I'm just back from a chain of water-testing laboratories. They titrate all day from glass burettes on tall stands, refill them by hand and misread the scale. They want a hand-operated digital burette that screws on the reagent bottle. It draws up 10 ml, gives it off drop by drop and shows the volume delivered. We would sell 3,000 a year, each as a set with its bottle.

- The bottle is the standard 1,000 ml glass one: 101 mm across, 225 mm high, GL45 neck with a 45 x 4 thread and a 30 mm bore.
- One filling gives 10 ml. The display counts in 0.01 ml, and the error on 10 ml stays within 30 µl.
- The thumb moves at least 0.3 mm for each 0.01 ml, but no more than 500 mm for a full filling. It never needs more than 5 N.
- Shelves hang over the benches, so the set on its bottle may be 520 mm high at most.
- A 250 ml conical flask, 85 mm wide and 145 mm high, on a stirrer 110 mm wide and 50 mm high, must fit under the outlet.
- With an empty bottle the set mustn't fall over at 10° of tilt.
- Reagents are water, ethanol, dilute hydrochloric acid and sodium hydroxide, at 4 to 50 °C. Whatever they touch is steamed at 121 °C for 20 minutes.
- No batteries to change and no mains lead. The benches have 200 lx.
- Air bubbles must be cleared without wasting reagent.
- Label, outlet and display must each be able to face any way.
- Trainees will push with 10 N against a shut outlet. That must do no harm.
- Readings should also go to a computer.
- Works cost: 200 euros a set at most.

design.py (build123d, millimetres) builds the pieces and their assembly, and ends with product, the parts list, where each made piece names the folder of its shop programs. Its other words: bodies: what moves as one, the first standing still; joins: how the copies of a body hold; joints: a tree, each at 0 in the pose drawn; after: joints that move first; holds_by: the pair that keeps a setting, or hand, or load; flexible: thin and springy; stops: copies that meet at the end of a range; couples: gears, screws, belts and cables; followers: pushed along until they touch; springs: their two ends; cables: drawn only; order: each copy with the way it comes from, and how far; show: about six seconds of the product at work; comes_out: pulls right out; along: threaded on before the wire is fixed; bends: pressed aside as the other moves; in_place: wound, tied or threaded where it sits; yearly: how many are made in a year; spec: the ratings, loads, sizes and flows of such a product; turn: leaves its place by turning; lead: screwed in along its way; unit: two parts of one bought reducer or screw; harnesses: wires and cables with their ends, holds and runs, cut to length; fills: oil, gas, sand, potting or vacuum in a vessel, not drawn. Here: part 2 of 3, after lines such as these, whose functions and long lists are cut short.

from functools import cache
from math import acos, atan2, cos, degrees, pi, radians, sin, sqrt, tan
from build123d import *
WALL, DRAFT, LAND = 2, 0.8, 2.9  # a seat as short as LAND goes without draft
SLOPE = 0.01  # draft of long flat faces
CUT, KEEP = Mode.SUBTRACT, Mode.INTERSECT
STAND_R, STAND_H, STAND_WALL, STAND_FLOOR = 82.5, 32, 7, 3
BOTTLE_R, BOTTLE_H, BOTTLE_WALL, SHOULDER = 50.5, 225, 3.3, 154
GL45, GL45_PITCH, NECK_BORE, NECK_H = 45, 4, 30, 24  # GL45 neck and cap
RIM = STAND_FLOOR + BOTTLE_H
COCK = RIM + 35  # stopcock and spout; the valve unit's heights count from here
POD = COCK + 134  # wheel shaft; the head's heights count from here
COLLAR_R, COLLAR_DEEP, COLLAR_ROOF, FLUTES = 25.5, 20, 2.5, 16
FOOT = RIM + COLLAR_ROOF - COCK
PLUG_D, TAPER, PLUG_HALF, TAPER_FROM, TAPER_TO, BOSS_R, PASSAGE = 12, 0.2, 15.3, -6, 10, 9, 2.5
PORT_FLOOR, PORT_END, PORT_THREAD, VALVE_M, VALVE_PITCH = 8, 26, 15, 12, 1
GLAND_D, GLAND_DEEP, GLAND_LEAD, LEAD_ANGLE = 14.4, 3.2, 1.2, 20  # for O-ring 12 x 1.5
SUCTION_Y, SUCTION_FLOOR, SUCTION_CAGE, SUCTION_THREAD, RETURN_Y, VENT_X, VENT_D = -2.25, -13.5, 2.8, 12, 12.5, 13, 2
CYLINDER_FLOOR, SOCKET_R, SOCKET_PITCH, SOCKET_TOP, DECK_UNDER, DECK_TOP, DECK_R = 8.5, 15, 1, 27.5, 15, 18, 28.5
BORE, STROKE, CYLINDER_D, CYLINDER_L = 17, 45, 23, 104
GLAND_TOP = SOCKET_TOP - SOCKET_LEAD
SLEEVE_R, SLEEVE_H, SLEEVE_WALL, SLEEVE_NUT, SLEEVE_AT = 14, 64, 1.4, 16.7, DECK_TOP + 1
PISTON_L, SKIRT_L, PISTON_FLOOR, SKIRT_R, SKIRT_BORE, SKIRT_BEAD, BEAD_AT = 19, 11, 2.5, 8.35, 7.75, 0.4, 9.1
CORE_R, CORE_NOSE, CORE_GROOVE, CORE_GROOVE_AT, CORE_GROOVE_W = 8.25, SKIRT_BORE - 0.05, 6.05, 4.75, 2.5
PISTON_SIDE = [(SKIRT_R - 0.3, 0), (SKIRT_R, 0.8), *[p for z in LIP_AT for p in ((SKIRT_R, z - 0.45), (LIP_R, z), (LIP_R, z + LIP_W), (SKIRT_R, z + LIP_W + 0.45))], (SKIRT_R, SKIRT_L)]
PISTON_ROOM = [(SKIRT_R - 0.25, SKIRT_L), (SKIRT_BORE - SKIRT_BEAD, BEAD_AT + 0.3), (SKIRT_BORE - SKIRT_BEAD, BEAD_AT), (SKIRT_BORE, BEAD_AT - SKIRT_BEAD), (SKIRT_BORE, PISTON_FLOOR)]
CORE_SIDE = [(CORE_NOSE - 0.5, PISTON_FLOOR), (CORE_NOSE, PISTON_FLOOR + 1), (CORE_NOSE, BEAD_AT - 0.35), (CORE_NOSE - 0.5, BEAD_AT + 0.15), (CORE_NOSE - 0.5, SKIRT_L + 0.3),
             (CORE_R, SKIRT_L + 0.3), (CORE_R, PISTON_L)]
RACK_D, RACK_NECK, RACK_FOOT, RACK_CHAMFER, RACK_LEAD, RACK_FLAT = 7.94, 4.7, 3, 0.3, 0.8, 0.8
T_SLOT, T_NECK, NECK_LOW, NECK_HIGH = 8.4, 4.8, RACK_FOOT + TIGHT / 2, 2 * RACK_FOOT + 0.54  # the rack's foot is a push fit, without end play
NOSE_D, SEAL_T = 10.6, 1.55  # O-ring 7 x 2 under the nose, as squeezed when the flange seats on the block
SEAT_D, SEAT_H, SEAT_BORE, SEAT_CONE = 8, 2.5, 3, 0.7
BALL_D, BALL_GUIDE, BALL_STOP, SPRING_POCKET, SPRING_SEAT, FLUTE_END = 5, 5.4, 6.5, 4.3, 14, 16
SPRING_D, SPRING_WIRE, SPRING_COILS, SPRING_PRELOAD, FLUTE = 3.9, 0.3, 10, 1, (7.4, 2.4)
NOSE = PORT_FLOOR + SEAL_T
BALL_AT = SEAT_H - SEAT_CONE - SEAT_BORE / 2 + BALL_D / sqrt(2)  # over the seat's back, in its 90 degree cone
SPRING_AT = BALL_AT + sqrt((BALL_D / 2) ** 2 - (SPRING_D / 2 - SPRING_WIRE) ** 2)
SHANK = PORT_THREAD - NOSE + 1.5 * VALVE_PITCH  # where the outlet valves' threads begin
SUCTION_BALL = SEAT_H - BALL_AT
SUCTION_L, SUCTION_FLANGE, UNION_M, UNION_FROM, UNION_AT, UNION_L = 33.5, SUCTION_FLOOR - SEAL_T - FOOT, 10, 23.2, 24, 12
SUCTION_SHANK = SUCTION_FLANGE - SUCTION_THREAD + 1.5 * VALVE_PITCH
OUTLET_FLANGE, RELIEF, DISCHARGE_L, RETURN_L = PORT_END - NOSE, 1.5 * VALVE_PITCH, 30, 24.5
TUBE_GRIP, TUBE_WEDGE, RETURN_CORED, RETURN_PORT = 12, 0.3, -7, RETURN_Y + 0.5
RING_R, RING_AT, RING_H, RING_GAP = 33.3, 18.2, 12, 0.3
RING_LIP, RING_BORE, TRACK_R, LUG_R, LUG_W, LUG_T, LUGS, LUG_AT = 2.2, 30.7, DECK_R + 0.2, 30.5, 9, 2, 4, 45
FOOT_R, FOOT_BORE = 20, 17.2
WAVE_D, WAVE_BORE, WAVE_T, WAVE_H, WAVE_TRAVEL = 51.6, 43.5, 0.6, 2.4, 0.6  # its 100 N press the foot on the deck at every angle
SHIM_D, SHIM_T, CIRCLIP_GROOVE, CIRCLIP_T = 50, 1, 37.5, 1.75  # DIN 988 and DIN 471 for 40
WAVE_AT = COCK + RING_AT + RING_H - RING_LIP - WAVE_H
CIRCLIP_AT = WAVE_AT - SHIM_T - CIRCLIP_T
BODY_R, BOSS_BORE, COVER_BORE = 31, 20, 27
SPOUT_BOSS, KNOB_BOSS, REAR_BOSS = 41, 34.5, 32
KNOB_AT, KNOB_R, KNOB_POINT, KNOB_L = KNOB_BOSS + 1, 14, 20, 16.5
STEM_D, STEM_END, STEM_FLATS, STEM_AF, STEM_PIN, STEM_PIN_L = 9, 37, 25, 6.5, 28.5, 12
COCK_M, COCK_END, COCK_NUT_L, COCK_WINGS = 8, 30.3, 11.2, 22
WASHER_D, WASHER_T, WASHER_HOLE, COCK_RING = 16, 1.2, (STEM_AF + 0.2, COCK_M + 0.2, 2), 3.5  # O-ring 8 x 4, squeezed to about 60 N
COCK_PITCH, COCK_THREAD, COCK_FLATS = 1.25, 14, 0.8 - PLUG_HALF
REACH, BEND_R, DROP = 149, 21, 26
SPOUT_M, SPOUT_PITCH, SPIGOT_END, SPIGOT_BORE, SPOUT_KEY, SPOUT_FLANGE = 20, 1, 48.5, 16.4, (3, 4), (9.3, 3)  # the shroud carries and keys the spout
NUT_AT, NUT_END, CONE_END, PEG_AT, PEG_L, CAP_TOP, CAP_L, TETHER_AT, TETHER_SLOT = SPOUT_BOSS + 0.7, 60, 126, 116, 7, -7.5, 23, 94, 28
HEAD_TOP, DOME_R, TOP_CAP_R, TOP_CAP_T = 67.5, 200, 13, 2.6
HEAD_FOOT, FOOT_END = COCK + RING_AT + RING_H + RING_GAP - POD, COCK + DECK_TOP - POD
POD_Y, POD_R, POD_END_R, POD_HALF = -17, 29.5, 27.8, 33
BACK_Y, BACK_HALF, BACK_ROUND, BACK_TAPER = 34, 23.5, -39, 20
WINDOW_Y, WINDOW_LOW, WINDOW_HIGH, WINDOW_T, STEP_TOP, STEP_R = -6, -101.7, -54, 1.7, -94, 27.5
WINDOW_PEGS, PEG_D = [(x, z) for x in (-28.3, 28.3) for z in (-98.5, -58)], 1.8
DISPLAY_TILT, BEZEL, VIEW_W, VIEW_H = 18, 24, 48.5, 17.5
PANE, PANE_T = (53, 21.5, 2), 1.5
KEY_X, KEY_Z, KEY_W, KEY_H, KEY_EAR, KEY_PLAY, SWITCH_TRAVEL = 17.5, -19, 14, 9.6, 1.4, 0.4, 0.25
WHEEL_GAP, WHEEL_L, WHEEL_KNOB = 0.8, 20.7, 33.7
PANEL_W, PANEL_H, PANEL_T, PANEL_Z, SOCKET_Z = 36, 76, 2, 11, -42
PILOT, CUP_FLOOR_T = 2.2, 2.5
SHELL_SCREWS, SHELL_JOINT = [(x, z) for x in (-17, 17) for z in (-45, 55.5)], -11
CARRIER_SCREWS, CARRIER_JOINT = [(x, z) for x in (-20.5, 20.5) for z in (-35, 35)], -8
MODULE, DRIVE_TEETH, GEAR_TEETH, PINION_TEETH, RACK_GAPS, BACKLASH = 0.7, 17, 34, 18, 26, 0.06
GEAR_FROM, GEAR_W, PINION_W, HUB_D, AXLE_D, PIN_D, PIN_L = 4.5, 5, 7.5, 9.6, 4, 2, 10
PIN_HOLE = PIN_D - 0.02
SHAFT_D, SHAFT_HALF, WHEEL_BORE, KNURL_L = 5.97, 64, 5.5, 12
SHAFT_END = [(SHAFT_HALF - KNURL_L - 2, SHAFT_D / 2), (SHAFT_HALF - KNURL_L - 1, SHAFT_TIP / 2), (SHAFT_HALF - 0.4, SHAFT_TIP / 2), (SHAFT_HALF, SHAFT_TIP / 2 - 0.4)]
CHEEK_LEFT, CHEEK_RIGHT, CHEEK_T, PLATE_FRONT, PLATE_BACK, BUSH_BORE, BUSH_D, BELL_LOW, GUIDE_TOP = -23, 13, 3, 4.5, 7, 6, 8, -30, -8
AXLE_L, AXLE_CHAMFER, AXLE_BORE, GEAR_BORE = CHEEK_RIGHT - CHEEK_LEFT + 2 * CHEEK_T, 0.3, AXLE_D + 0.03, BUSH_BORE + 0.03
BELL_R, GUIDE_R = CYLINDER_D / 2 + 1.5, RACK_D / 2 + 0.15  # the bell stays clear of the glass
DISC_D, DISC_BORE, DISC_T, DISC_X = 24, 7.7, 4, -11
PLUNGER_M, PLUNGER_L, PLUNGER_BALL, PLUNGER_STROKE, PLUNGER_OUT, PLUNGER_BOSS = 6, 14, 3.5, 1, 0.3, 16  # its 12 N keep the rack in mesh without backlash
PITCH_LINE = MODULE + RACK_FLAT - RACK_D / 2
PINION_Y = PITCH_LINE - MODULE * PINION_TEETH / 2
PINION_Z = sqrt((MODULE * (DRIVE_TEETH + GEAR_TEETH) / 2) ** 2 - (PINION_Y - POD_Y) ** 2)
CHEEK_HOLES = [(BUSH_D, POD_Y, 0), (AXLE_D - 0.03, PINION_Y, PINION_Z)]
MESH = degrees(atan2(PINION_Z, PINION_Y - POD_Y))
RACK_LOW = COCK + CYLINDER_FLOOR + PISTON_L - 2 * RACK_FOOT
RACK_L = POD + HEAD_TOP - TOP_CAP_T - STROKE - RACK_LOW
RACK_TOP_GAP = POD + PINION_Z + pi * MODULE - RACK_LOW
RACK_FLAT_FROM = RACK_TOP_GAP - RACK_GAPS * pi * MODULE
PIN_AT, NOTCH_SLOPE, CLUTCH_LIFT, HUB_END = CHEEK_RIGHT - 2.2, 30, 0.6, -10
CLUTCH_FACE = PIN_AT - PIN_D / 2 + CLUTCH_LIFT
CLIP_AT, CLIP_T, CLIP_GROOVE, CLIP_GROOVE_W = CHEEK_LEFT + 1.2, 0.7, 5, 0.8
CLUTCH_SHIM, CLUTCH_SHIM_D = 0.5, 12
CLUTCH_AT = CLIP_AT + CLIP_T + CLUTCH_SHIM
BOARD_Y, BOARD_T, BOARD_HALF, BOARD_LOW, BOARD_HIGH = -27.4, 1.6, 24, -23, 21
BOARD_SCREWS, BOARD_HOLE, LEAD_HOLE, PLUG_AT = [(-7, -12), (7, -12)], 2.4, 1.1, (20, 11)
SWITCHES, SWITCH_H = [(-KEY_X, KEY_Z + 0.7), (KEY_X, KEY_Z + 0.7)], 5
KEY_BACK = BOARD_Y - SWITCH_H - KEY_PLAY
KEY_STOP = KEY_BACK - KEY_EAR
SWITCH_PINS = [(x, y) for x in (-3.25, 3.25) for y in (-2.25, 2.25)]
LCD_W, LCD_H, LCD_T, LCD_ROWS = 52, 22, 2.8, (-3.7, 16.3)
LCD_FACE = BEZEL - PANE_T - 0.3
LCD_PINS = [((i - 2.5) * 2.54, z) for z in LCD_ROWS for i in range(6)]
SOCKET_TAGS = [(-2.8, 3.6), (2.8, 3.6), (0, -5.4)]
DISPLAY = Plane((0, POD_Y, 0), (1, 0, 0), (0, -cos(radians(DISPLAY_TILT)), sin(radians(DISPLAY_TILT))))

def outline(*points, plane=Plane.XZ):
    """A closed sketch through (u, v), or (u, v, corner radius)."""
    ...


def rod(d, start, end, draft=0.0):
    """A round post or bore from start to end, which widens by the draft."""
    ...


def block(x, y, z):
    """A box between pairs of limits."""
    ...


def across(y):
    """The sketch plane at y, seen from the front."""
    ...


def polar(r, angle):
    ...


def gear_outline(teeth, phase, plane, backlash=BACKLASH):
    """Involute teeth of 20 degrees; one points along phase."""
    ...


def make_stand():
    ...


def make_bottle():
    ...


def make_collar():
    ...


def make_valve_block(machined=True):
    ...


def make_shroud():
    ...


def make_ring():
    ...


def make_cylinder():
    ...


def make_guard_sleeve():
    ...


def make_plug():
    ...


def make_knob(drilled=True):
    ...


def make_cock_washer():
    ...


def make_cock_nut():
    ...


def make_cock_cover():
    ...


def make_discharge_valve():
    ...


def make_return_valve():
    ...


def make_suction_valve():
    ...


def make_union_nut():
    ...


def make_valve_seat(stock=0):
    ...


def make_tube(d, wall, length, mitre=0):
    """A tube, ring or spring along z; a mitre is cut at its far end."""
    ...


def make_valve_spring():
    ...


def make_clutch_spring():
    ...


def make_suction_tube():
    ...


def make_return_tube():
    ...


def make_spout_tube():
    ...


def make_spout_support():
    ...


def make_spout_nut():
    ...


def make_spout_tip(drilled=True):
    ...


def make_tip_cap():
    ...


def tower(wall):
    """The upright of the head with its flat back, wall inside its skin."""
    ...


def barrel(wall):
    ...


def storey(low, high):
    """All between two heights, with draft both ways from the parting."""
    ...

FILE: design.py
@cache
def casing():
    """What both shells share: tower, barrel, the decks above and below the window, and the foot with the circlip's groove."""
    low, high = CIRCLIP_AT - POD, CIRCLIP_AT + CIRCLIP_T + 0.1 - POD
    with BuildPart() as room:
        add(tower(WALL))
        add([storey(WINDOW_HIGH + WALL, 90), storey(STEP_TOP, WINDOW_HIGH), storey(HEAD_FOOT + 2.8, STEP_TOP - 2.4)], mode=KEEP)
    with BuildPart() as case:
        add(tower(0))
        add(barrel(0))
        fillet(case.edges(Select.LAST).filter_by(GeomType.BSPLINE), 1.5)
        add(storey(HEAD_FOOT, 90), mode=KEEP)
        revolve(outline((0, FOOT_END), (FOOT_R - 0.3, FOOT_END), (FOOT_R, FOOT_END + 0.5), (FOOT_R, low), (CIRCLIP_GROOVE / 2, low), (CIRCLIP_GROOVE / 2, high), (FOOT_R, high),
                        (FOOT_R, HEAD_FOOT + 1), (0, HEAD_FOOT + 1)), Axis.Z)
        add(room.part, mode=CUT)
        add(rod(2 * FOOT_BORE, (0, 0, FOOT_END), (0, 0, HEAD_FOOT + 4)), mode=CUT)
        add(rod(2 * SLEEVE_R + 1.2, (0, 0, HEAD_FOOT), (0, 0, WINDOW_HIGH + 5)), mode=CUT)
        add(rod(2 * TOP_CAP_R + 0.3, (0, 0, HEAD_TOP - 5), (0, 0, HEAD_TOP + 1)), mode=CUT)
        with BuildPart():  # ribs under the top cap's flange
            for s in (-1, 1):
                with BuildSketch(across(0)):
                    with Locations((-6, HEAD_TOP - 3.5), (6, HEAD_TOP - 3.5)):
                        Rectangle(0.8, 6.5)
                extrude(amount=s * 40, taper=-0.6)
            add(tower(WALL / 2), mode=KEEP)
            revolve(outline((0, 50), (TOP_CAP_R - 0.5, 50), (TOP_CAP_R - 0.5, HEAD_TOP - 4.6), (TOP_CAP_R + 2.3, HEAD_TOP - 4.6), (TOP_CAP_R + 2.3, 70), (0, 70)), Axis.Z, mode=CUT)
    return case.part


def window_frame(gap):
    """All in front of the window's joint, between its edges, which spread toward the front."""
    low, high, lean = WINDOW_LOW + gap, WINDOW_HIGH + WINDOW_Y * SLOPE - gap, (40 + WINDOW_Y) * SLOPE
    return Solid.extrude(outline((WINDOW_Y, low), (WINDOW_Y, high), (-40, high + lean), (-40, low - lean), plane=Plane.YZ.offset(-40)).face(), (80, 0, 0))


@cache
def front_openings():
    """Window, display recess and key holes."""
    with BuildPart() as window:
        add(window_frame(0))
        with BuildPart(mode=CUT):
            add(rod(2 * STEP_R, (0, 0, HEAD_FOOT), (0, 0, STEP_TOP + 1)))
            split(bisect_by=Plane((0, WINDOW_Y, STEP_TOP - WINDOW_Y * SLOPE), z_dir=(0, -SLOPE, 1)), keep=Keep.BOTTOM)
    with BuildPart() as recess:
        with BuildSketch(DISPLAY.offset(BEZEL)):
            Rectangle(VIEW_W, VIEW_H)
        with BuildSketch(DISPLAY.offset(BEZEL + 8)):
            with Locations((0, -1.1)):
                Rectangle(VIEW_W + 14, VIEW_H + 4.6)
        loft(ruled=True)
    return window.part, recess.part, *[oval(0.15, x, KEY_STOP, 14, 0.25) for x in (-KEY_X, KEY_X)]


def oval(margin, x, y, length, spread):
    """A key's outline with that margin at y, drawn forward by length while it spreads."""
    with BuildPart() as form:
        for at, extra in ((y, margin), (y - length, margin + spread)):
            with BuildSketch(across(at)):
                with Locations((x, KEY_Z)):
                    Ellipse(KEY_W / 2 + extra, KEY_H / 2 + extra)
        loft()
    return form.part


def key_rooms():
    """Where the keys go in from behind."""
    return [oval(0.15, x, KEY_STOP, KEY_STOP - BOARD_Y + 1, 0.12) for x in (-KEY_X, KEY_X)]


def wedge(half):
    """All within half of the middle, with draft toward the back."""
    return Solid.extrude(outline((-half, 0), (half, 0), (half - 40 * SLOPE, 40), (40 * SLOPE - half, 40), plane=Plane.XY.offset(-120)).face(), (0, 0, 240))


def screw_cup(x, z, joint, back):
    """A hollow post from the back that a screw clamps on a boss of the front shell, and its bore."""
    return rod(9, (x, joint - 1, z), (x, back, z), 0.6), [rod(6.2, (x, joint + CUP_FLOOR_T, z), (x, back + 2, z), 0.6), rod(3.2, (x, joint, z), (x, back, z)), rod(6.3, (x, joint - 1, z), (x, joint, z))]


@cache
def pod_room():
    wide, high = POD_HALF - WALL, POD_END_R - 1.5
    with BuildPart() as room:
        add(barrel(WALL))
        add(block((-40, 40), (POD_Y, 0), (-40, 40)))
        with BuildSketch(Plane.XZ):
            Polygon((wide - 0.1, -19.5), (wide - 0.1, 19.5), (27.3, high), (-27.3, high), (0.1 - wide, 19.5), (0.1 - wide, -19.5), (-27.3, -high), (27.3, -high), align=None)
        extrude(amount=50, taper=DRAFT, mode=KEEP)
        split(bisect_by=DISPLAY.offset(BEZEL), keep=Keep.BOTTOM)
    return room.part


def make_front_shell():
    with BuildPart() as shell:
        add(casing())
        split(bisect_by=Plane.XZ)
        add(pod_room(), mode=CUT)
        with BuildPart():  # bosses, pads and the step behind the window
            for places, joint in ((SHELL_SCREWS, SHELL_JOINT), (CARRIER_SCREWS, CARRIER_JOINT)):
                add([rod(6, (x, joint, z), (x, -30, z), DRAFT) for x, z in places])
            add([rod(4.6, (x, BOARD_Y, z), (x, -50, z), DRAFT) for x, z in BOARD_SCREWS])
            with BuildSketch(across(BOARD_Y)):
                with Locations((-16, BOARD_HIGH + 3), (16, BOARD_HIGH + 3)):
                    Rectangle(1.2, 10)
            extrude(amount=12, taper=-DRAFT)
            add([oval(1.7, x, KEY_STOP, 12, 0.3) for x in (-KEY_X, KEY_X)])
            with BuildSketch(across(0)):
                with Locations(*[(x * 1.01, z + 1.3) for x, z in WINDOW_PEGS if z > STEP_TOP]):
                    Rectangle(5, 7.4)
            extrude(amount=-WINDOW_Y + 0.5, taper=-DRAFT)
            revolve(outline((STEP_R - WALL, HEAD_FOOT + 1), (BODY_R, HEAD_FOOT + 1), (BODY_R, STEP_TOP - 1), (STEP_R - WALL, STEP_TOP - 1)), -Axis.Z, 180)
            add(tower(WALL / 2) + barrel(WALL / 2), mode=KEEP)
        add([*front_openings(), *key_rooms()], mode=CUT)
        for places, joint in ((SHELL_SCREWS, SHELL_JOINT), (CARRIER_SCREWS, CARRIER_JOINT)):
            add([rod(PILOT, (x, joint - 12.2, z), (x, joint, z), 0.6) for x, z in places], mode=CUT)
        add([rod(1.6, (x, BOARD_Y - 9, z), (x, BOARD_Y, z), 0.6) for x, z in BOARD_SCREWS], mode=CUT)
        add([rod(PEG_D + 0.2, (x, WINDOW_Y, z), (x, 0, z)) for x, z in WINDOW_PEGS], mode=CUT)
        with BuildSketch(Plane.YZ):  # the shaft slides in from behind, hidden by the wheels
            SlotCenterPoint((0, 0), (POD_Y, 0), 7)
        extrude(amount=POD_HALF, both=True, mode=CUT)
    return shell.part


def make_rear_shell():
    with BuildPart() as shell:
        add(casing())
        split(bisect_by=Plane.XZ, keep=Keep.BOTTOM)
        add(wedge(POD_HALF), mode=KEEP)
        add(barrel(WALL + 0.1) & wedge(POD_HALF - WALL - 0.15), mode=CUT)
        add(block((-PANEL_W / 2 - WALL, PANEL_W / 2 + WALL), (BACK_Y - PANEL_T - WALL, BACK_Y - 1), (PANEL_Z - PANEL_H / 2 - WALL, PANEL_Z + PANEL_H / 2 + WALL)))
        for x, z in SHELL_SCREWS:
            post, bore = screw_cup(x, z, SHELL_JOINT, BACK_Y - 1)
            add(post)
            add(bore, mode=CUT)
        with BuildSketch(across(BACK_Y)):  # recess for the solar panel
            with Locations((0, PANEL_Z)):
                Rectangle(PANEL_W + 0.6, PANEL_H + 0.6)
        extrude(amount=PANEL_T, mode=CUT)
        with BuildSketch(across(BACK_Y)):  # openings for its leads and for the data socket
            with Locations((0, PANEL_Z)):
                SlotOverall(16, 8)
            with Locations((0, SOCKET_Z)):
                Circle(3.1)
        extrude(amount=6, mode=CUT)
    return shell.part


def make_top_cap():
    with BuildPart() as cap:
        revolve(outline((0, 0), (TOP_CAP_R - 0.1, 0, 0.6), (TOP_CAP_R, -2.65), (TOP_CAP_R + 2, -2.65), (TOP_CAP_R + 2, -4.45), (TOP_CAP_R - 1.9, -4.45), (TOP_CAP_R - 2, -TOP_CAP_T), (0, -TOP_CAP_T)), Axis.Z)  # the rack's upper stop
    return cap.part


def make_window():
    low, high = WINDOW_LOW + 0.1, WINDOW_HIGH - 0.2
    with BuildPart() as window:
        with BuildSketch(Plane.XY.offset(low - 1)):
            Circle(BODY_R)
            Circle(BODY_R - WINDOW_T, mode=CUT)
        extrude(amount=high - low + 2)
        with BuildPart():
            add([rod(3.6, (x * 1.01, 0, z), (x * 1.01, -15, z), 1) for x, z in WINDOW_PEGS])
            add(rod(2 * BODY_R - WINDOW_T, (0, 0, low), (0, 0, high)), mode=KEEP)
        add(window_frame(0.1), mode=KEEP)
        add([rod(PEG_D, (x, WINDOW_Y, z), (x, WINDOW_Y + LAND, z)) for x, z in WINDOW_PEGS])
    return window.part


def make_display_pane():
    with BuildPart() as pane:
        with BuildSketch():
            RectangleRounded(*PANE)
        extrude(amount=PANE_T)
    return pane.part


def make_key():
    axis = ((-10, -KEY_Z, KEY_BACK - POD_Y), (10, -KEY_Z, KEY_BACK - POD_Y))
    with BuildPart() as key:
        for inset, mode in ((0, Mode.ADD), (1.2, CUT)):
            with BuildPart(mode=mode) as form:
                for z, lean in ((0, 0), (12, 0.3)):
                    with BuildSketch(Plane.XY.offset(z)):
                        Ellipse(KEY_W / 2 - inset - lean, KEY_H / 2 - inset - lean)
                loft()
                add(rod(2 * (POD_R + 0.4 - inset), *axis), mode=KEEP)  # its face follows the barrel
                if inset:
                    extrude(outline((-0.55, 0), (0.55, 0), (0.75, 12), (-0.75, 12)), 5, both=True, mode=CUT)  # this rib presses the switch
        for s in (-1, 1):
            add(block((s * (KEY_W / 2 - 1), s * (KEY_W / 2 + 1.6)), (-0.5, 2.2), (0, KEY_EAR)))
    return key.part


def make_handwheel(drilled=True):
    r, hub, end = POD_END_R, 2, SHAFT_HALF - POD_HALF - WHEEL_GAP
    with BuildPart() as wheel:
        revolve(outline((r, 0), (r - 0.45, 11, 100), (r - 1.5, WHEEL_L, 3), (21.5, WHEEL_L, 3), (18, WHEEL_L - 0.8, 8), (7.6, WHEEL_L + 0.3, 2.5), (7.2, WHEEL_KNOB, 1.2), (0, WHEEL_KNOB + 0.2),
                        (0, hub), (5, hub), (5.3, WHEEL_L - 1), (18, WHEEL_L - 2.8), (r - 3.3, WHEEL_L - WALL, 1.5), (r - 2.4, 11), (r - WALL, 0)), Axis.Z)
        add([rod(SHAFT_D + 0.1, (0, 0, end - KNURL_L), (0, 0, 0), DRAFT), rod(WHEEL_BORE - 0.5, (0, 0, end + 1.7), (0, 0, 0), DRAFT)], mode=CUT)
        if drilled:
            add(rod(WHEEL_BORE, (0, 0, 0), (0, 0, end)), mode=CUT)  # pressed on the shaft's knurl
    return wheel.part


def make_carrier(drilled=True):
    mouth, guide = BELL_R, GUIDE_R
    bell = [(mouth + 2.4, BELL_LOW), (mouth + 2.4, BELL_LOW + 11), (guide + 2.4, BELL_LOW + 15), (guide + 2.4, GUIDE_TOP - 0.3)]
    with BuildPart() as carrier:
        with BuildSketch(across(PLATE_BACK)):
            RectangleRounded(53, 80, 5)
            with Locations((CHEEK_RIGHT + CHEEK_T + 10.5, 3)):
                RectangleRounded(20, 46, 3, mode=CUT)  # the wires pass here
            with Locations((0, BELL_LOW - 10)):
                Rectangle(2 * mouth + 4.8, 20, mode=CUT)
        extrude(amount=PLATE_BACK - PLATE_FRONT)
        with BuildSketch(across(PLATE_FRONT)):
            with Locations((CHEEK_LEFT - CHEEK_T / 2, 7), (CHEEK_RIGHT + CHEEK_T / 2, 7)):
                Rectangle(CHEEK_T + 0.3, 33)
        extrude(amount=PLATE_FRONT - BOARD_Y - BOARD_T - 1.8, taper=0.52)
        add(block((-4, 4), (2, PLATE_FRONT), (GUIDE_TOP - 1, 40)))  # cradle behind the rack
        revolve(outline((0, BELL_LOW), *bell, (0, GUIDE_TOP)), Axis.Z)
        extrude(outline(*bell, (0, GUIDE_TOP), *[(-r, z) for r, z in bell[::-1]]), PLATE_FRONT, dir=(0, 1, 0), taper=-DRAFT)
        revolve(outline((0, BELL_LOW - 1), (mouth + 0.8, BELL_LOW - 1), (mouth + 0.8, BELL_LOW), (mouth + 0.1, BELL_LOW + 1), (mouth, BELL_LOW + 9.5), (guide, BELL_LOW + 13.5), (guide, 41), (0, 41)), Axis.Z, mode=CUT)  # over the cylinder's mouth
        for x, z in CARRIER_SCREWS:
            post, bore = screw_cup(x, z, CARRIER_JOINT, PLATE_BACK)
            add(post)
            add(bore, mode=CUT)
        add(rod(2 * PLUNGER_M - 1, (0, PLUNGER_BOSS, PINION_Z), (0, PLATE_BACK, PINION_Z), DRAFT))
        add(rod(PLUNGER_M - 1.8, (0, 0, PINION_Z), (0, PLUNGER_BOSS, PINION_Z), DRAFT), mode=CUT)
        if drilled:
            add([rod(d, (-30, y, z), (30, y, z)) for d, y, z in CHEEK_HOLES], mode=CUT)
            add(rod(PLUNGER_M, (0, 0, PINION_Z), (0, PLUNGER_BOSS, PINION_Z)), mode=CUT)
    return carrier.part


def make_drive_gear(cored=0):
    apex, rise = PIN_AT - PIN_D / 2 / cos(radians(NOTCH_SLOPE)), 2 * tan(radians(NOTCH_SLOPE))
    with BuildPart() as gear:
        extrude(gear_outline(DRIVE_TEETH, MESH + 180 / DRIVE_TEETH, Plane.XY.offset(GEAR_FROM)), GEAR_W, dir=(0, 0, 1))
        revolve(outline((0, HUB_END), (HUB_D / 2, HUB_END), (PIN_L / 2, GEAR_FROM), (PIN_L / 2, CLUTCH_FACE), (0, CLUTCH_FACE)), Axis.Z)
        extrude(outline((0, apex), (2, apex + rise), (-2, apex + rise), plane=Plane.YZ), PIN_L, both=True, mode=CUT)  # the cross pin drives in this notch
        add(rod(cored or GEAR_BORE, (0, 0, HUB_END), (0, 0, CLUTCH_FACE), DRAFT if cored else 0), mode=CUT)  # cored: as it leaves the mould
    return gear.part


def make_compound_gear():
    ends, top = (CHEEK_LEFT + 0.25, CHEEK_RIGHT - 0.25), GEAR_FROM + GEAR_W
    with BuildPart() as gear:
        extrude(gear_outline(GEAR_TEETH, MESH + 180, Plane.XY.offset(GEAR_FROM)), GEAR_W, dir=(0, 0, 1))
        add(rod(18, (0, 0, GEAR_FROM + 2.4), (0, 0, top), 2), mode=CUT)
        extrude(gear_outline(PINION_TEETH, 0, Plane.XY.offset(GEAR_FROM), backlash=0), PINION_W, dir=(0, 0, -1))
        add([rod(7.2, (0, 0, z), (0, 0, 0), DRAFT) for z in ends])
        add(rod(HUB_D, (0, 0, DISC_X + DISC_T / 2), (0, 0, 0), DRAFT))  # shoulder for the encoder disc
        add(rod(AXLE_BORE, *[(0, 0, z) for z in ends]), mode=CUT)
    return gear.part


def make_axle():
    with BuildPart() as axle:
        Cylinder(AXLE_D / 2, AXLE_L, align=(Align.CENTER, Align.CENTER, Align.MIN))  # knurled where it sits in the right cheek
        chamfer(axle.edges().filter_by(GeomType.CIRCLE), AXLE_CHAMFER)
    return axle.part


def make_encoder_disc():
    return make_tube(DISC_D, (DISC_D - DISC_BORE) / 2, DISC_T)  # its rim is magnetised in six sectors; it turns with the pinion, behind the play of clutch and gears


def make_shaft():
    with BuildPart() as shaft:
        revolve(outline(*SHAFT_END, (SHAFT_HALF, 0), (-SHAFT_HALF, 0), *[(-x, r) for x, r in SHAFT_END[::-1]], plane=Plane.XY), Axis.X)  # both ends are knurled
        revolve(outline(*[(CLIP_AT + x, r) for x, r in ((0, CLIP_GROOVE / 2), (CLIP_GROOVE_W, CLIP_GROOVE / 2), (CLIP_GROOVE_W, 4), (0, 4))], plane=Plane.XY), Axis.X, mode=CUT)  # for E-clip DIN 6799 5
        add(rod(PIN_HOLE, (PIN_AT, -5, 0), (PIN_AT, 5, 0)), mode=CUT)
    return shaft.part


def make_rack():
    r, flank = RACK_D / 2, tan(radians(20))
    half = lambda depth: pi * MODULE / 4 - depth * flank
    with BuildPart() as rack:
        revolve(outline((0, 0), (r - RACK_CHAMFER, 0), (r, RACK_CHAMFER), (r, RACK_L - RACK_LEAD), (r - RACK_LEAD, RACK_L), (0, RACK_L)).rotate(Axis.Z, -90), Axis.Z)
        add(block((-r, r), (-r, RACK_FLAT - r), (RACK_FLAT_FROM, RACK_L)), mode=CUT)  # widens the teeth
        add([block((-r, r), (s * RACK_NECK / 2, s * r), (NECK_LOW, NECK_HIGH)) for s in (-1, 1)], mode=CUT)  # the flat neck turns the piston with the head
        gap = outline(*[(PITCH_LINE + depth, s * half(depth)) for depth, s in ((-1, -1), (1.25 * MODULE, -1), (1.25 * MODULE, 1), (-1, 1))], plane=Plane.YZ)
        with Locations(*[(0, 0, RACK_TOP_GAP - k * pi * MODULE) for k in range(RACK_GAPS)]):
            add(extrude(gap, r, both=True, mode=Mode.PRIVATE), mode=CUT)
    return rack.part


def make_piston():
    with BuildPart() as piston:
        revolve(outline((0, 0), *PISTON_SIDE, *PISTON_ROOM, (0, PISTON_FLOOR)), Axis.Z)  # in the glass its bead can't leave the core
    return piston.part


def make_piston_core():
    floor = PISTON_L - 2 * RACK_FOOT
    with BuildPart() as core:
        revolve(outline((0, PISTON_FLOOR), *CORE_SIDE, (0, PISTON_L)), Axis.Z)
        add(Pos(0, 0, CORE_GROOVE_AT) * make_tube(BORE, BORE / 2 - CORE_GROOVE, CORE_GROOVE_W), mode=CUT)
        add(block((-BORE, BORE), (-T_SLOT / 2, T_SLOT / 2), (floor, floor + RACK_FOOT)), mode=CUT)  # slides sideways on the rack's foot
        add(block((-BORE, BORE), (-T_NECK / 2, T_NECK / 2), (floor, PISTON_L)), mode=CUT)
    return core.part


def make_board():
    with BuildPart() as board:
        with BuildSketch():
            with Locations((0, (BOARD_LOW + BOARD_HIGH) / 2)):
                RectangleRounded(2 * BOARD_HALF, BOARD_HIGH - BOARD_LOW, 1)
            with Locations(*BOARD_SCREWS):
                Circle(BOARD_HOLE / 2, mode=CUT)
            with Locations(*LCD_PINS, *[(x + u, y + v) for x, y in SWITCHES for u, v in SWITCH_PINS]):
                Circle(LEAD_HOLE / 2, mode=CUT)
        extrude(amount=BOARD_T)
    return board.part


def make_lcd():
    """Bought, made to order: a four-digit glass whose two rows of pins are formed to tilt it upward."""
    with BuildPart() as lcd:
        with BuildSketch(DISPLAY.offset(LCD_FACE)):
            Rectangle(LCD_W, LCD_H)
        extrude(amount=-LCD_T)
        for x, z in LCD_PINS:
            add(block((x - 0.4, x + 0.4), (POD_Y - (LCD_FACE - 1.7 - z * sin(radians(DISPLAY_TILT))) / cos(radians(DISPLAY_TILT)), BOARD_Y + BOARD_T + 0.8), (z - 0.15, z + 0.15)))
    return lcd.part


def make_switch_body():
    with BuildPart() as body:
        add(block((-3, 3), (-3, 3), (0, 3.5)))
        add(rod(3.7, (0, 0, 2.2), (0, 0, 3.5)), mode=CUT)
        for x, y in SWITCH_PINS:
            add([block((x - 0.15, x + 0.15), (y - 0.35, y + 0.35), (-3.5, 1.3)), block((0.8 * x, x), (y - 0.35, y + 0.35), (1, 1.3))])
    return body.part


def make_solar_panel():
    with BuildPart() as panel:
        add(block((-PANEL_W / 2, PANEL_W / 2), (-PANEL_H / 2, PANEL_H / 2), (0, PANEL_T)))
        with BuildSketch(Plane.XY.offset(PANEL_T)):
            with GridLocations(PANEL_W / 8, 0, 7, 1):
                Rectangle(0.4, PANEL_H - 2)  # between the cells
        extrude(amount=-0.1, mode=CUT)
    return panel.part


def make_data_socket():
    with BuildPart() as socket:
        add([block((-4.5, 4.5), (-6, 4.5), (-10, 0)), rod(6, (0, 0, 0), (0, 0, 4.5))])
        add([block((x - 0.6, x + 0.6), (y - 0.15, y + 0.15), (-13.5, -10)) for x, y in SOCKET_TAGS])
        add(rod(3.6, (0, 0, -9.5), (0, 0, 4.5)), mode=CUT)  # 3.5 mm jack
    return socket.part


def make_socket_nut():
    with BuildPart() as nut:
        with BuildSketch():
            RegularPolygon(4, 6, major_radius=False)
            Circle(3, mode=CUT)
        extrude(amount=1.8)
    return nut.part


def make_bush():
    with BuildPart() as bush:
        revolve(outline((BUSH_BORE / 2, -3), (BUSH_D / 2 - 0.3, -3), (BUSH_D / 2, -2.5), (BUSH_D / 2, 0), (6, 0), (6, 1), (BUSH_BORE / 2, 1)), Axis.Z)
    return bush.part


def make_clip():
    with BuildPart() as clip:
        with BuildSketch():
            Circle(5.5)
            Circle(CLIP_GROOVE / 2, mode=CUT)
            Rectangle(6, 4.1, align=(Align.MIN, Align.CENTER), mode=CUT)
        extrude(amount=CLIP_T)
    return clip.part


def make_wave_washer():
    rise = (WAVE_H - WAVE_T) / 2
    edges = [Edge.make_spline([(*polar(d / 2, a), rise + polar(rise, 3 * a)[0]) for a in range(0, 360, 10)], periodic=True) for d in (WAVE_BORE, WAVE_D)]
    with BuildPart() as washer:
        extrude(Face.make_surface_from_curves(*edges), WAVE_T, dir=(0, 0, 1))
    return washer.part


def make_circlip():
    r = CIRCLIP_GROOVE / 2
    with BuildPart() as circlip:
        with BuildSketch():
            with Locations((0, 0.9)):
                Circle(r + 3.5)
            Rectangle(15.6, r + 6, align=(Align.CENTER, Align.MAX))
            Circle(r + 6, mode=KEEP)
            Circle(r, mode=CUT)
            Rectangle(5.6, 2 * r, align=(Align.CENTER, Align.MAX), mode=CUT)
            with Locations((-5.3, -r - 2.9), (5.3, -r - 2.9)):
                Circle(1.25, mode=CUT)
        extrude(amount=CIRCLIP_T)
    return circlip.part


def make_plunger():
    with BuildPart() as body:
        add(rod(PLUNGER_M, (0, 0, 0), (0, 0, PLUNGER_L)))
        add([rod(PLUNGER_BALL + 0.1, (0, 0, 0), (0, 0, 9)), block((-0.5, 0.5), (-4, 4), (PLUNGER_L - 1.2, PLUNGER_L))], mode=CUT)
    return body.part


def make_screw(d, length):
    with BuildPart() as screw:
        revolve(outline((0, -length), (0.1 * d, -length), (d / 2, 0.8 * d - length), (d / 2, 0), (0.95 * d, 0), (0.95 * d, 0.48 * d), (0.62 * d, 0.83 * d), (0, 0.83 * d)), Axis.Z)
        with BuildSketch(Plane.XY.offset(0.83 * d)):
            Rectangle(d, 0.22 * d)
            Rectangle(0.22 * d, d)
        extrude(amount=-0.45 * d, mode=CUT)
    return screw.part


def facing(at, way, x=None):
    """The place of a piece whose own z points along way."""
    return Plane(at, x or ((0, 1, 0) if way[0] else (1, 0, 0)), way).location


UP, DOWN, FRONT, BACK, LEFT, RIGHT = (0, 0, 1), (0, 0, -1), (0, -1, 0), (0, 1, 0), (-1, 0, 0), (1, 0, 0)
AT_COCK, AT_POD = Pos(0, 0, COCK), Pos(0, 0, POD)
SUCTION, DISCHARGE, RETURN = facing((0, SUCTION_Y, COCK + SUCTION_FLOOR - SEAL_T), DOWN), facing((0, -NOSE, COCK), FRONT), facing((0, NOSE, COCK), BACK, UP)
ON_SHAFT, ON_AXLE, ON_BOARD = facing((0, POD_Y, POD), RIGHT), facing((0, PINION_Y, POD + PINION_Z), RIGHT), facing((0, BOARD_Y, POD), FRONT)
ON_RACK = facing((0, RACK_D / 2, POD + PINION_Z), BACK)

if __name__ == "__main__":
    seat, seal, spring, ball, wheel, key = make_valve_seat(), Torus(4.5, 1), make_valve_spring(), Sphere(BALL_D / 2), make_handwheel(), make_key()
    screw, board_screw, switch, bush = make_screw(2.9, 13), make_screw(2.2, 9.5), make_switch_body(), make_bush()
    button = rod(3.5, (0, 0, 2.7), (0, 0, SWITCH_H))
    assembly = Compound(children=[
        Pos(0, 0, 0) * make_stand(),  # Stand-1
        Pos(0, 0, STAND_FLOOR) * make_bottle(),  # Bottle-1
        Pos(0, 0, RIM) * make_collar(),  # Collar-1
        AT_COCK * make_valve_block(),  # Valve block-1
        AT_COCK * make_shroud(),  # Shroud-1
        Pos(0, 0, COCK + RING_AT) * Rot(0, 0, LUG_AT) * make_ring(),  # Ring-1
        Pos(0, 0, WAVE_AT) * make_wave_washer(),  # Wave washer-1
        Pos(0, 0, WAVE_AT - SHIM_T) * make_tube(SHIM_D, SHIM_D / 2 - FOOT_R - 0.05, SHIM_T),  # Head shim-1
        Pos(0, 0, CIRCLIP_AT) * make_circlip(),  # Circlip-1
        Pos(0, 0, COCK + CYLINDER_FLOOR) * make_cylinder(),  # Cylinder-1
        Pos(0, 0, COCK + GLAND_TOP - 1.05) * Torus(12, 1),  # Cylinder O-ring-1
        Pos(0, 0, COCK + SLEEVE_AT) * make_guard_sleeve(),  # Guard sleeve-1
        AT_COCK * make_plug(),  # Plug-1
        facing((KNOB_AT, 0, COCK), RIGHT) * make_knob(),  # Knob-1
        Pos(STEM_PIN, 0, COCK - STEM_PIN_L / 2) * rod(PIN_D, (0, 0, 0), (0, 0, STEM_PIN_L)),  # Knob pin-1
        facing((-PLUG_HALF, 0, COCK), LEFT) * make_cock_washer(),  # Cock washer-1
        facing((-PLUG_HALF - WASHER_T - COCK_RING / 2, 0, COCK), LEFT) * Torus(6, 2),  # Cock O-ring-1
        facing((-PLUG_HALF - WASHER_T - COCK_RING, 0, COCK), LEFT, UP) * make_cock_nut(),  # Cock nut-1
        facing((-BODY_R, 0, COCK), LEFT) * make_cock_cover(),  # Cock cover-1
        SUCTION * make_suction_valve(),  # Suction valve-1
        DISCHARGE * make_discharge_valve(),  # Discharge valve-1
        RETURN * make_return_valve(),  # Return valve-1
        facing((0, PORT_END - (GLAND_DEEP + GLAND_LEAD) / 2, COCK), BACK) * Torus(6.75, 0.75),  # Valve O-ring-1
        *[place * seat for place in (SUCTION * Pos(0, 0, SEAT_H) * Rot(180, 0, 0), DISCHARGE, RETURN)],  # Valve seat
        *[place * ball for place in (SUCTION * Pos(0, 0, SUCTION_BALL), DISCHARGE * Pos(0, 0, BALL_AT), RETURN * Pos(0, 0, BALL_AT))],  # Valve ball
        *[place * Pos(0, 0, SPRING_AT) * spring for place in (DISCHARGE, RETURN)],  # Valve spring
        *[place * Pos(0, 0, -SEAL_T / 2) * seal for place in (SUCTION, DISCHARGE, RETURN)],  # Sealing ring
        SUCTION * Pos(0, 0, UNION_AT) * make_union_nut(),  # Union nut-1
        SUCTION * Pos(0, 0, SUCTION_L - TUBE_GRIP) * make_suction_tube(),  # Suction tube-1
        facing((0, RETURN_Y, COCK + FOOT + TUBE_GRIP), DOWN) * make_return_tube(),  # Return tube-1
        AT_COCK * make_spout_support(),  # Spout support-1
        AT_COCK * make_spout_tube(),  # Spout tube-1
        facing((0, -NUT_AT, COCK), FRONT) * make_spout_nut(),  # Spout nut-1
        Pos(0, -REACH, COCK - DROP) * make_spout_tip(),  # Spout tip-1
        Pos(0, -PEG_AT, COCK + CAP_TOP) * make_tip_cap(),  # Tip cap-1
        AT_POD * make_front_shell(),  # Front shell-1
        AT_POD * make_rear_shell(),  # Rear shell-1
        Pos(0, 0, POD + HEAD_TOP) * make_top_cap(),  # Top cap-1
        AT_POD * make_window(),  # Window-1
        AT_POD * DISPLAY.offset(BEZEL - PANE_T).location * make_display_pane(),  # Display pane-1
        *[ON_BOARD * Pos(x, KEY_Z, SWITCH_H + KEY_PLAY) * key for x in (-KEY_X, KEY_X)],  # Key
        *[facing((s * (POD_HALF + WHEEL_GAP), POD_Y, POD), (s, 0, 0), (0, 0, s)) * wheel for s in (-1, 1)],  # Handwheel
        AT_POD * make_carrier(),  # Gear carrier-1
        *[facing((x, POD_Y, POD), way) * bush for x, way in ((CHEEK_LEFT, RIGHT), (CHEEK_RIGHT, LEFT))],  # Bush
        Pos(0, POD_Y, POD) * make_shaft(),  # Wheel shaft-1
        ON_SHAFT * make_drive_gear(),  # Drive gear-1
        facing((PIN_AT, POD_Y - PIN_L / 2, POD), BACK) * rod(PIN_D, (0, 0, 0), (0, 0, PIN_L)),  # Cross pin-1
        ON_SHAFT * Pos(0, 0, CLUTCH_AT) * make_clutch_spring(),  # Clutch spring-1
        ON_SHAFT * Pos(0, 0, CLIP_AT + CLIP_T) * make_tube(CLUTCH_SHIM_D, (CLUTCH_SHIM_D - GEAR_BORE) / 2, CLUTCH_SHIM),  # Clutch shim-1
        ON_SHAFT * Pos(0, 0, CLIP_AT) * make_clip(),  # Clip-1
        ON_AXLE * Pos(0, 0, DISC_X - DISC_T / 2) * make_encoder_disc(),  # Encoder disc-1
        ON_AXLE * make_compound_gear(),  # Compound gear-1
        facing((CHEEK_LEFT - CHEEK_T, PINION_Y, POD + PINION_Z), RIGHT) * make_axle(),  # Axle-1
        Pos(0, 0, RACK_LOW) * make_rack(),  # Rack-1
        ON_RACK * Pos(0, 0, PLUNGER_OUT) * make_plunger(),  # Plunger body-1
        ON_RACK * Pos(0, 0, PLUNGER_BALL / 2) * Sphere(PLUNGER_BALL / 2),  # Plunger ball-1
        Pos(0, 0, COCK + CYLINDER_FLOOR) * make_piston(),  # Piston-1
        Pos(0, 0, COCK + CYLINDER_FLOOR) * make_piston_core(),  # Piston core-1
        Pos(0, 0, COCK + CYLINDER_FLOOR + CORE_GROOVE_AT + CORE_GROOVE_W / 2) * Torus(7, 1),  # Piston O-ring-1
        ON_BOARD * Pos(0, 0, -BOARD_T) * make_board(),  # Board-1
        AT_POD * make_lcd(),  # LCD-1
        *[ON_BOARD * Pos(x, z) * switch for x, z in SWITCHES],  # Switch body
        *[ON_BOARD * Pos(x, z) * button for x, z in SWITCHES],  # Switch button
        facing((0, BACK_Y - PANEL_T, POD + PANEL_Z), BACK, LEFT) * make_solar_panel(),  # Solar panel-1
        facing((0, BACK_Y - WALL, POD + SOCKET_Z), BACK, LEFT) * make_data_socket(),  # Data socket-1
        facing((0, BACK_Y, POD + SOCKET_Z), BACK) * make_socket_nut(),  # Socket nut-1
        *[facing((x, BOARD_Y + BOARD_T, POD + z), BACK) * board_screw for x, z in BOARD_SCREWS],  # Board screw
        *[facing((x, CARRIER_JOINT + CUP_FLOOR_T, POD + z), BACK) * screw for x, z in CARRIER_SCREWS],  # Carrier screw
        *[facing((x, SHELL_JOINT + CUP_FLOOR_T, POD + z), BACK) * screw for x, z in SHELL_SCREWS],  # Shell screw
    ])

WHITE, GREY = "#eef0f4 plastic", "#98a1b6 plastic"
GLASS, SWITCH = "borosilicate glass 3.3", "tactile switch 6 x 6 x 5, through-hole, sealed IP67, 3.2 N"
STAINLESS = {"material": "stainless steel 304", "finish": "stainless steel"}
SPRINGY = {"material": "stainless spring steel 301", "finish": "stainless steel"}
SOCKET, PLUNGER = "audio jack socket 3.5 mm, stereo, panel", "ball plunger M6 x 14, slot, stainless with acetal ball and locking patch, 7 to 14 N"


def thread(male, d, pitch, start, end):
    return {"male": male, "d": d, "pitch": pitch, "from": list(start), "to": list(end)}


def along_z(male, d, pitch, start, end):
    return thread(male, d, pitch, (0, 0, start), (0, 0, end))

MADE = {
    "Stand": ("TPE", "#8e99ad plastic"),
    "Bottle": (GLASS, "clear", along_z(True, GL45, GL45_PITCH, BOTTLE_H - NECK_H + 2, BOTTLE_H)),
    "Collar": ("PP", WHITE, along_z(False, GL45, GL45_PITCH, -COLLAR_DEEP, 0)),
    "Valve block": ("ETFE", "#e4e2d8 plastic", thread(False, VALVE_M, VALVE_PITCH, (0, -PORT_END, 0), (0, -PORT_THREAD, 0)),
                    thread(False, VALVE_M, VALVE_PITCH, (0, PORT_END - GLAND_DEEP, 0), (0, PORT_THREAD, 0)),
                    thread(False, VALVE_M, VALVE_PITCH, (0, SUCTION_Y, FOOT), (0, SUCTION_Y, FOOT + SUCTION_THREAD)), along_z(True, 2 * SOCKET_R, SOCKET_PITCH, DECK_TOP, SOCKET_TOP)),
    "Shroud": ("PP", WHITE, thread(True, SPOUT_M, SPOUT_PITCH, (0, -SPOUT_BOSS, 0), (0, -SPIGOT_END, 0))),
    "Ring": ("ABS", "chrome"),
    "Cylinder": (GLASS, "clear"),
    "Guard sleeve": ("PMP", "smoked grey plastic", along_z(False, 2 * SOCKET_R, SOCKET_PITCH, 0, SOCKET_TOP - SLEEVE_AT)),
    "Plug": ("PTFE", "white plastic", thread(True, COCK_M, COCK_PITCH, (-COCK_END, 0, 0), (COCK_THREAD - COCK_END, 0, 0))),
    "Knob": ("PP", GREY),
    "Cock washer": ("PP", WHITE),
    "Cock nut": ("PP", WHITE, along_z(False, COCK_M, COCK_PITCH, 0, COCK_NUT_L)),
    "Cock cover": ("TPE", WHITE),
    "Suction valve": ("ETFE", "#e4e2d8 plastic", along_z(True, VALVE_M, VALVE_PITCH, SUCTION_SHANK, SUCTION_FLANGE - RELIEF), along_z(True, UNION_M, 1, UNION_FROM, SUCTION_L - 4)),
    "Discharge valve": ("ETFE", "#e4e2d8 plastic", along_z(True, VALVE_M, VALVE_PITCH, SHANK, OUTLET_FLANGE - RELIEF)),
    "Return valve": ("ETFE", "#e4e2d8 plastic", along_z(True, VALVE_M, VALVE_PITCH, SHANK, OUTLET_FLANGE - GLAND_DEEP + 0.2)),
    "Valve seat": ("ceramic Al2O3", "#f1ead8 ceramic"),
    "Union nut": ("ETFE", "#e4e2d8 plastic", along_z(False, UNION_M, 1, 0, SUCTION_L - UNION_AT - 2.8)),
    "Suction tube": ("FEP", "clear"),
    "Return tube": ("FEP", "clear"),
    "Spout support": ("PP-GF30", WHITE),
    "Spout tube": ("FEP", "clear"),
    "Spout nut": ("PP", "#f3efee plastic", along_z(False, SPOUT_M, SPOUT_PITCH, 0, SPIGOT_END + 0.7 - NUT_AT)),
    "Spout tip": ("FEP", "clear"),
    "Tip cap": ("TPE", "#737d96 plastic"),
    "Front shell": ("ASA", WHITE),
    "Rear shell": ("ASA", WHITE),
    "Top cap": ("ASA", WHITE),
    "Window": ("PC", "clear"),
    "Display pane": ("PC", "clear"),
    "Key": ("PP", GREY),
    "Handwheel": ("PP", GREY),
    "Gear carrier": ("acetal (POM)", "black plastic"),
    "Wheel shaft": ("stainless steel 303", "stainless steel"),
    "Drive gear": ("PA6-GF30", "#d9d4c0 plastic"),
    "Clutch spring": ("stainless steel 304", "stainless steel"),
    "Encoder disc": ("ceramic ferrite magnet", "dark grey"),
    "Compound gear": ("PBT-GF30", "white plastic"),
    "Axle": ("stainless steel 303", "stainless steel"),
    "Rack": ("stainless steel 316", "stainless steel"),
    "Piston": ("PTFE", "white plastic"),
    "Piston core": ("ETFE", "#e4e2d8 plastic"),
    "Board": ("FR4", "green"),
}
PIECES = {name: {"folder": name.lower().replace(" ", "_"), "material": material, "finish": finish, **({"threads": threads} if threads else {})} for name, (material, finish, *threads) in MADE.items()}
for hose in ("Spout tube", "Suction tube", "Return tube"):
    PIECES[hose]["flexible"] = True


def put(*copies, way=UP, travel=30, **more):
    return {"put": list(copies), "from": list(way), "travel": travel, **more}


def numbered(name, count):
    return [f"{name}-{i + 1}" for i in range(count)]


def outlet_valve(body, k, way):
    return [put(body), put(f"Valve spring-{k - 1}", way=way), put(f"Valve ball-{k}", way=way), put(f"Valve seat-{k}", way=way)]


def in_head(x, y, z):
    return [x, y, POD + z]


def key_joint(name, x, travel):
    return {"name": name, "type": "slide", "on": "head", "moves": name, "at": in_head(x, BOARD_Y, KEY_Z), "axis": BACK, "range": [0, travel]}


def ball_joint(name, at, way, lift):
    return {"name": name, "type": "slide", "on": "unit", "moves": name, "at": list(at.position), "axis": way, "range": [0, lift], "holds_by": "load"}


def act(name, joint, start, end, grip, at, hold, by, *curve):
    return {"act": name, "joint": joint, "from": start, "to": end, "grip": grip, "at": at, "hold": hold, "by": by, "curve": curve, "source": "worked"}


def flow(start, end, opens, shuts, bore):
    return {"of": "water", "bar": BAR, "in": start, "out": end, "open": opens, "shut": shuts, "bore": bore}


KEYS = [(1, "mode"), (2, "clear")]
BAR, UNSCREW = 2.5, 360 * COLLAR_DEEP / GL45_PITCH
LIPS, BAYONET, ON_WHEEL = ["Piston-1", "Cylinder-1"], ["Ring-1", "Valve block-1"], in_head(POD_HALF + 6, POD_Y - POD_END_R, 0)
PANEL_BACK, TAG_END = BACK_Y - PANEL_T, BACK_Y - WALL - 13
IN_CYLINDER = [0, 0, COCK + CYLINDER_FLOOR - 1]
VALVE_UNIT = ["Valve block-1", "Shroud-1", "Cylinder-1", "Cylinder O-ring-1", "Guard sleeve-1", "Suction valve-1", "Discharge valve-1", "Return valve-1", "Valve O-ring-1",
              *numbered("Valve seat", 3), *numbered("Valve spring", 2), *numbered("Sealing ring", 3), "Union nut-1", "Suction tube-1", "Return tube-1", "Cock cover-1",
              "Spout support-1", "Spout tube-1", "Spout nut-1", "Spout tip-1"]

product = {
    "name": "Digital bottle-top burette, 10 ml",
    "yearly": 3000,
    "pieces": {
        **PIECES,
        "Cock O-ring": {"bought": "ORING 8x4", "material": "rubber FKM"},
        "Piston O-ring": {"bought": "ORING 12x2", "material": "rubber FKM"},
        "Sealing ring": {"bought": "ORING 7x2", "material": "rubber FFKM"},
        "Valve O-ring": {"bought": "ORING 12x1.5", "material": "rubber FFKM"},
        "Cylinder O-ring": {"bought": "ORING 22x2", "material": "rubber FFKM"},
        "Valve ball": {"bought": "precision ball 5 mm, alumina", "material": "ceramic Al2O3", "finish": "#f1ead8 ceramic", "grams": 0.26},
        "Valve spring": {"bought": f"compression spring {SPRING_WIRE} x {SPRING_D} x {SPRING_SEAT - SPRING_AT + SPRING_PRELOAD:.1f} free, {SPRING_COILS} coils, closed ends, 0.17 N/mm, Hastelloy",
                         "material": "nickel alloy C-22", "finish": "nickel", "grams": 0.08},
        "Bush": {"bought": "flanged plain bush 6 x 8 x 4, flange 12, plastic", "material": "filled pa6 with solid lubricant", "finish": "dark grey plastic", "grams": 0.22},
        "Cross pin": {"bought": f"ISO2338 {PIN_D}x{PIN_L}", **STAINLESS},
        "Clip": {"bought": f"DIN6799 {CLIP_GROOVE}", **STAINLESS},
        "Clutch shim": {"bought": "shim ring 6 x 12 x 0.5, stainless, DIN 988", **STAINLESS, "grams": 0.33},
        "Head shim": {"bought": "shim ring 40 x 50 x 1, stainless, DIN 988", **STAINLESS, "grams": 5.5},
        "Wave washer": {"bought": "wave spring washer for bearing 6205, 51.6 x 43.5 x 0.6, 100 N", **SPRINGY, "grams": 2.85, "flexible": True},
        "Circlip": {"bought": "shaft circlip DIN 471 40 x 1.75, groove 37.5 x 1.85", **SPRINGY, "grams": 6, "flexible": True},
        "Plunger body": {"bought": PLUNGER, **STAINLESS, "grams": 2.2, "threads": [along_z(True, PLUNGER_M, 1, 0, PLUNGER_L)]},
        "Plunger ball": {"bought": PLUNGER, "material": "pom", "finish": "white plastic", "grams": 0.03},
        "Knob pin": {"bought": f"grooved pin {PIN_D} x {STEM_PIN_L}, ISO 8740", **STAINLESS, "grams": 0.3},
        "LCD": {"bought": "segment LCD glass 4 digits, 12 formed pins at 2.54, 52 x 22, 3 V", "material": "glass", "finish": "#5c8391 paint", "grams": 8},
        "Switch body": {"bought": SWITCH, "material": "pa6", "finish": "black plastic", "grams": 0.25},
        "Switch button": {"bought": SWITCH, "material": "pom", "finish": "grey plastic", "grams": 0.03},
        "Solar panel": {"bought": "indoor solar panel, amorphous silicon, 8 cells, 5 V open, 42 uA and 0.13 mW at 200 lx, 76 x 36 x 2", "material": "glass", "finish": "#2b2236 paint", "grams": 13},
        "Data socket": {"bought": SOCKET, "material": "pa6, glass-filled", "finish": "black plastic", "grams": 1.2, "threads": [along_z(True, 6, 0.5, 0, 4.5)]},
        "Socket nut": {"bought": "panel nut M6 x 0.5", "material": "brass, nickel-plated", "finish": "nickel", "grams": 0.4, "threads": [along_z(False, 6, 0.5, 0, 1.8)]},
        "Board screw": {"bought": "TAPPING 2.2x9.5", **STAINLESS},
        "Carrier screw": {"bought": "TAPPING 2.9x13", **STAINLESS},
        "Shell screw": {"bought": "TAPPING 2.9x13", **STAINLESS},
    },
    "bodies": {
        "bottle": ["Stand-1", "Bottle-1"],
        "collar": ["Collar-1"],
        "unit": VALVE_UNIT,
        "stopcock": ["Plug-1", "Knob-1", "Knob pin-1", "Cock washer-1", "Cock nut-1", "Cock O-ring-1"],
        "suction ball": ["Valve ball-1"],
        "discharge ball": ["Valve ball-2"],
        "return ball": ["Valve ball-3"],
        "tip cap": ["Tip cap-1"],
        "ring": ["Ring-1"],
        "head": ["Front shell-1", "Rear shell-1", "Top cap-1", "Window-1", "Gear carrier-1", "Axle-1", "Board-1", "LCD-1", "Solar panel-1", "Data socket-1", "Socket nut-1",
                 "Display pane-1", "Wave washer-1", "Head shim-1", "Circlip-1", "Plunger body-1",
                 *numbered("Bush", 2), *numbered("Switch body", 2), *numbered("Board screw", 2), *numbered("Carrier screw", 4), *numbered("Shell screw", 4)],
        "wheels": ["Wheel shaft-1", "Cross pin-1", "Clutch spring-1", "Clutch shim-1", "Clip-1", *numbered("Handwheel", 2)],
        "drive gear": ["Drive gear-1"],
        "pinion": ["Compound gear-1", "Encoder disc-1"],
        "piston": ["Rack-1", "Piston-1", "Piston core-1", "Piston O-ring-1"],
        "plunger": ["Plunger ball-1"],
        **{f"{name} {kind}": [f"{piece}-{k}"] for k, name in KEYS for kind, piece in (("key", "Key"), ("switch", "Switch button"))},
    },
    "joins": [
        ["Bottle-1", "Stand-1", "rests"],
        *[[a, b, "press"] for a, b in (
            ("Cylinder-1", "Valve block-1"), ("Return tube-1", "Valve block-1"), ("Suction tube-1", "Suction valve-1"), ("Spout tube-1", "Discharge valve-1"),
            ("Valve seat-1", "Suction valve-1"), ("Valve seat-2", "Discharge valve-1"), ("Valve seat-3", "Return valve-1"), ("Knob-1", "Plug-1"),
            ("Knob pin-1", "Knob-1"), ("Knob pin-1", "Plug-1"), ("Bush-1", "Gear carrier-1"), ("Bush-2", "Gear carrier-1"), ("Axle-1", "Gear carrier-1"),
            ("Cross pin-1", "Wheel shaft-1"), ("Handwheel-1", "Wheel shaft-1"), ("Handwheel-2", "Wheel shaft-1"))],
        ["Spout nut-1", "Spout support-1", "snap"],
        ["Collar-1", "Valve block-1", "snap"],
        ["Cock cover-1", "Shroud-1", "snap"],
        ["Shroud-1", "Valve block-1", "snap"],
        ["Piston-1", "Piston core-1", "snap"],
        ["Spout tip-1", "Spout tube-1", "weld"],
        ["Display pane-1", "Front shell-1", "glue"],  # all round, so that spills run off
        ["Window-1", "Front shell-1", "glue"],  # along all four edges; the pegs only locate it
        ["Encoder disc-1", "Compound gear-1", "glue"],
        ["Solar panel-1", "Rear shell-1", "glue"],
        *[[part, "Board-1", "solder"] for part in ("LCD-1", "Switch body-1", "Switch body-2")],
    ],
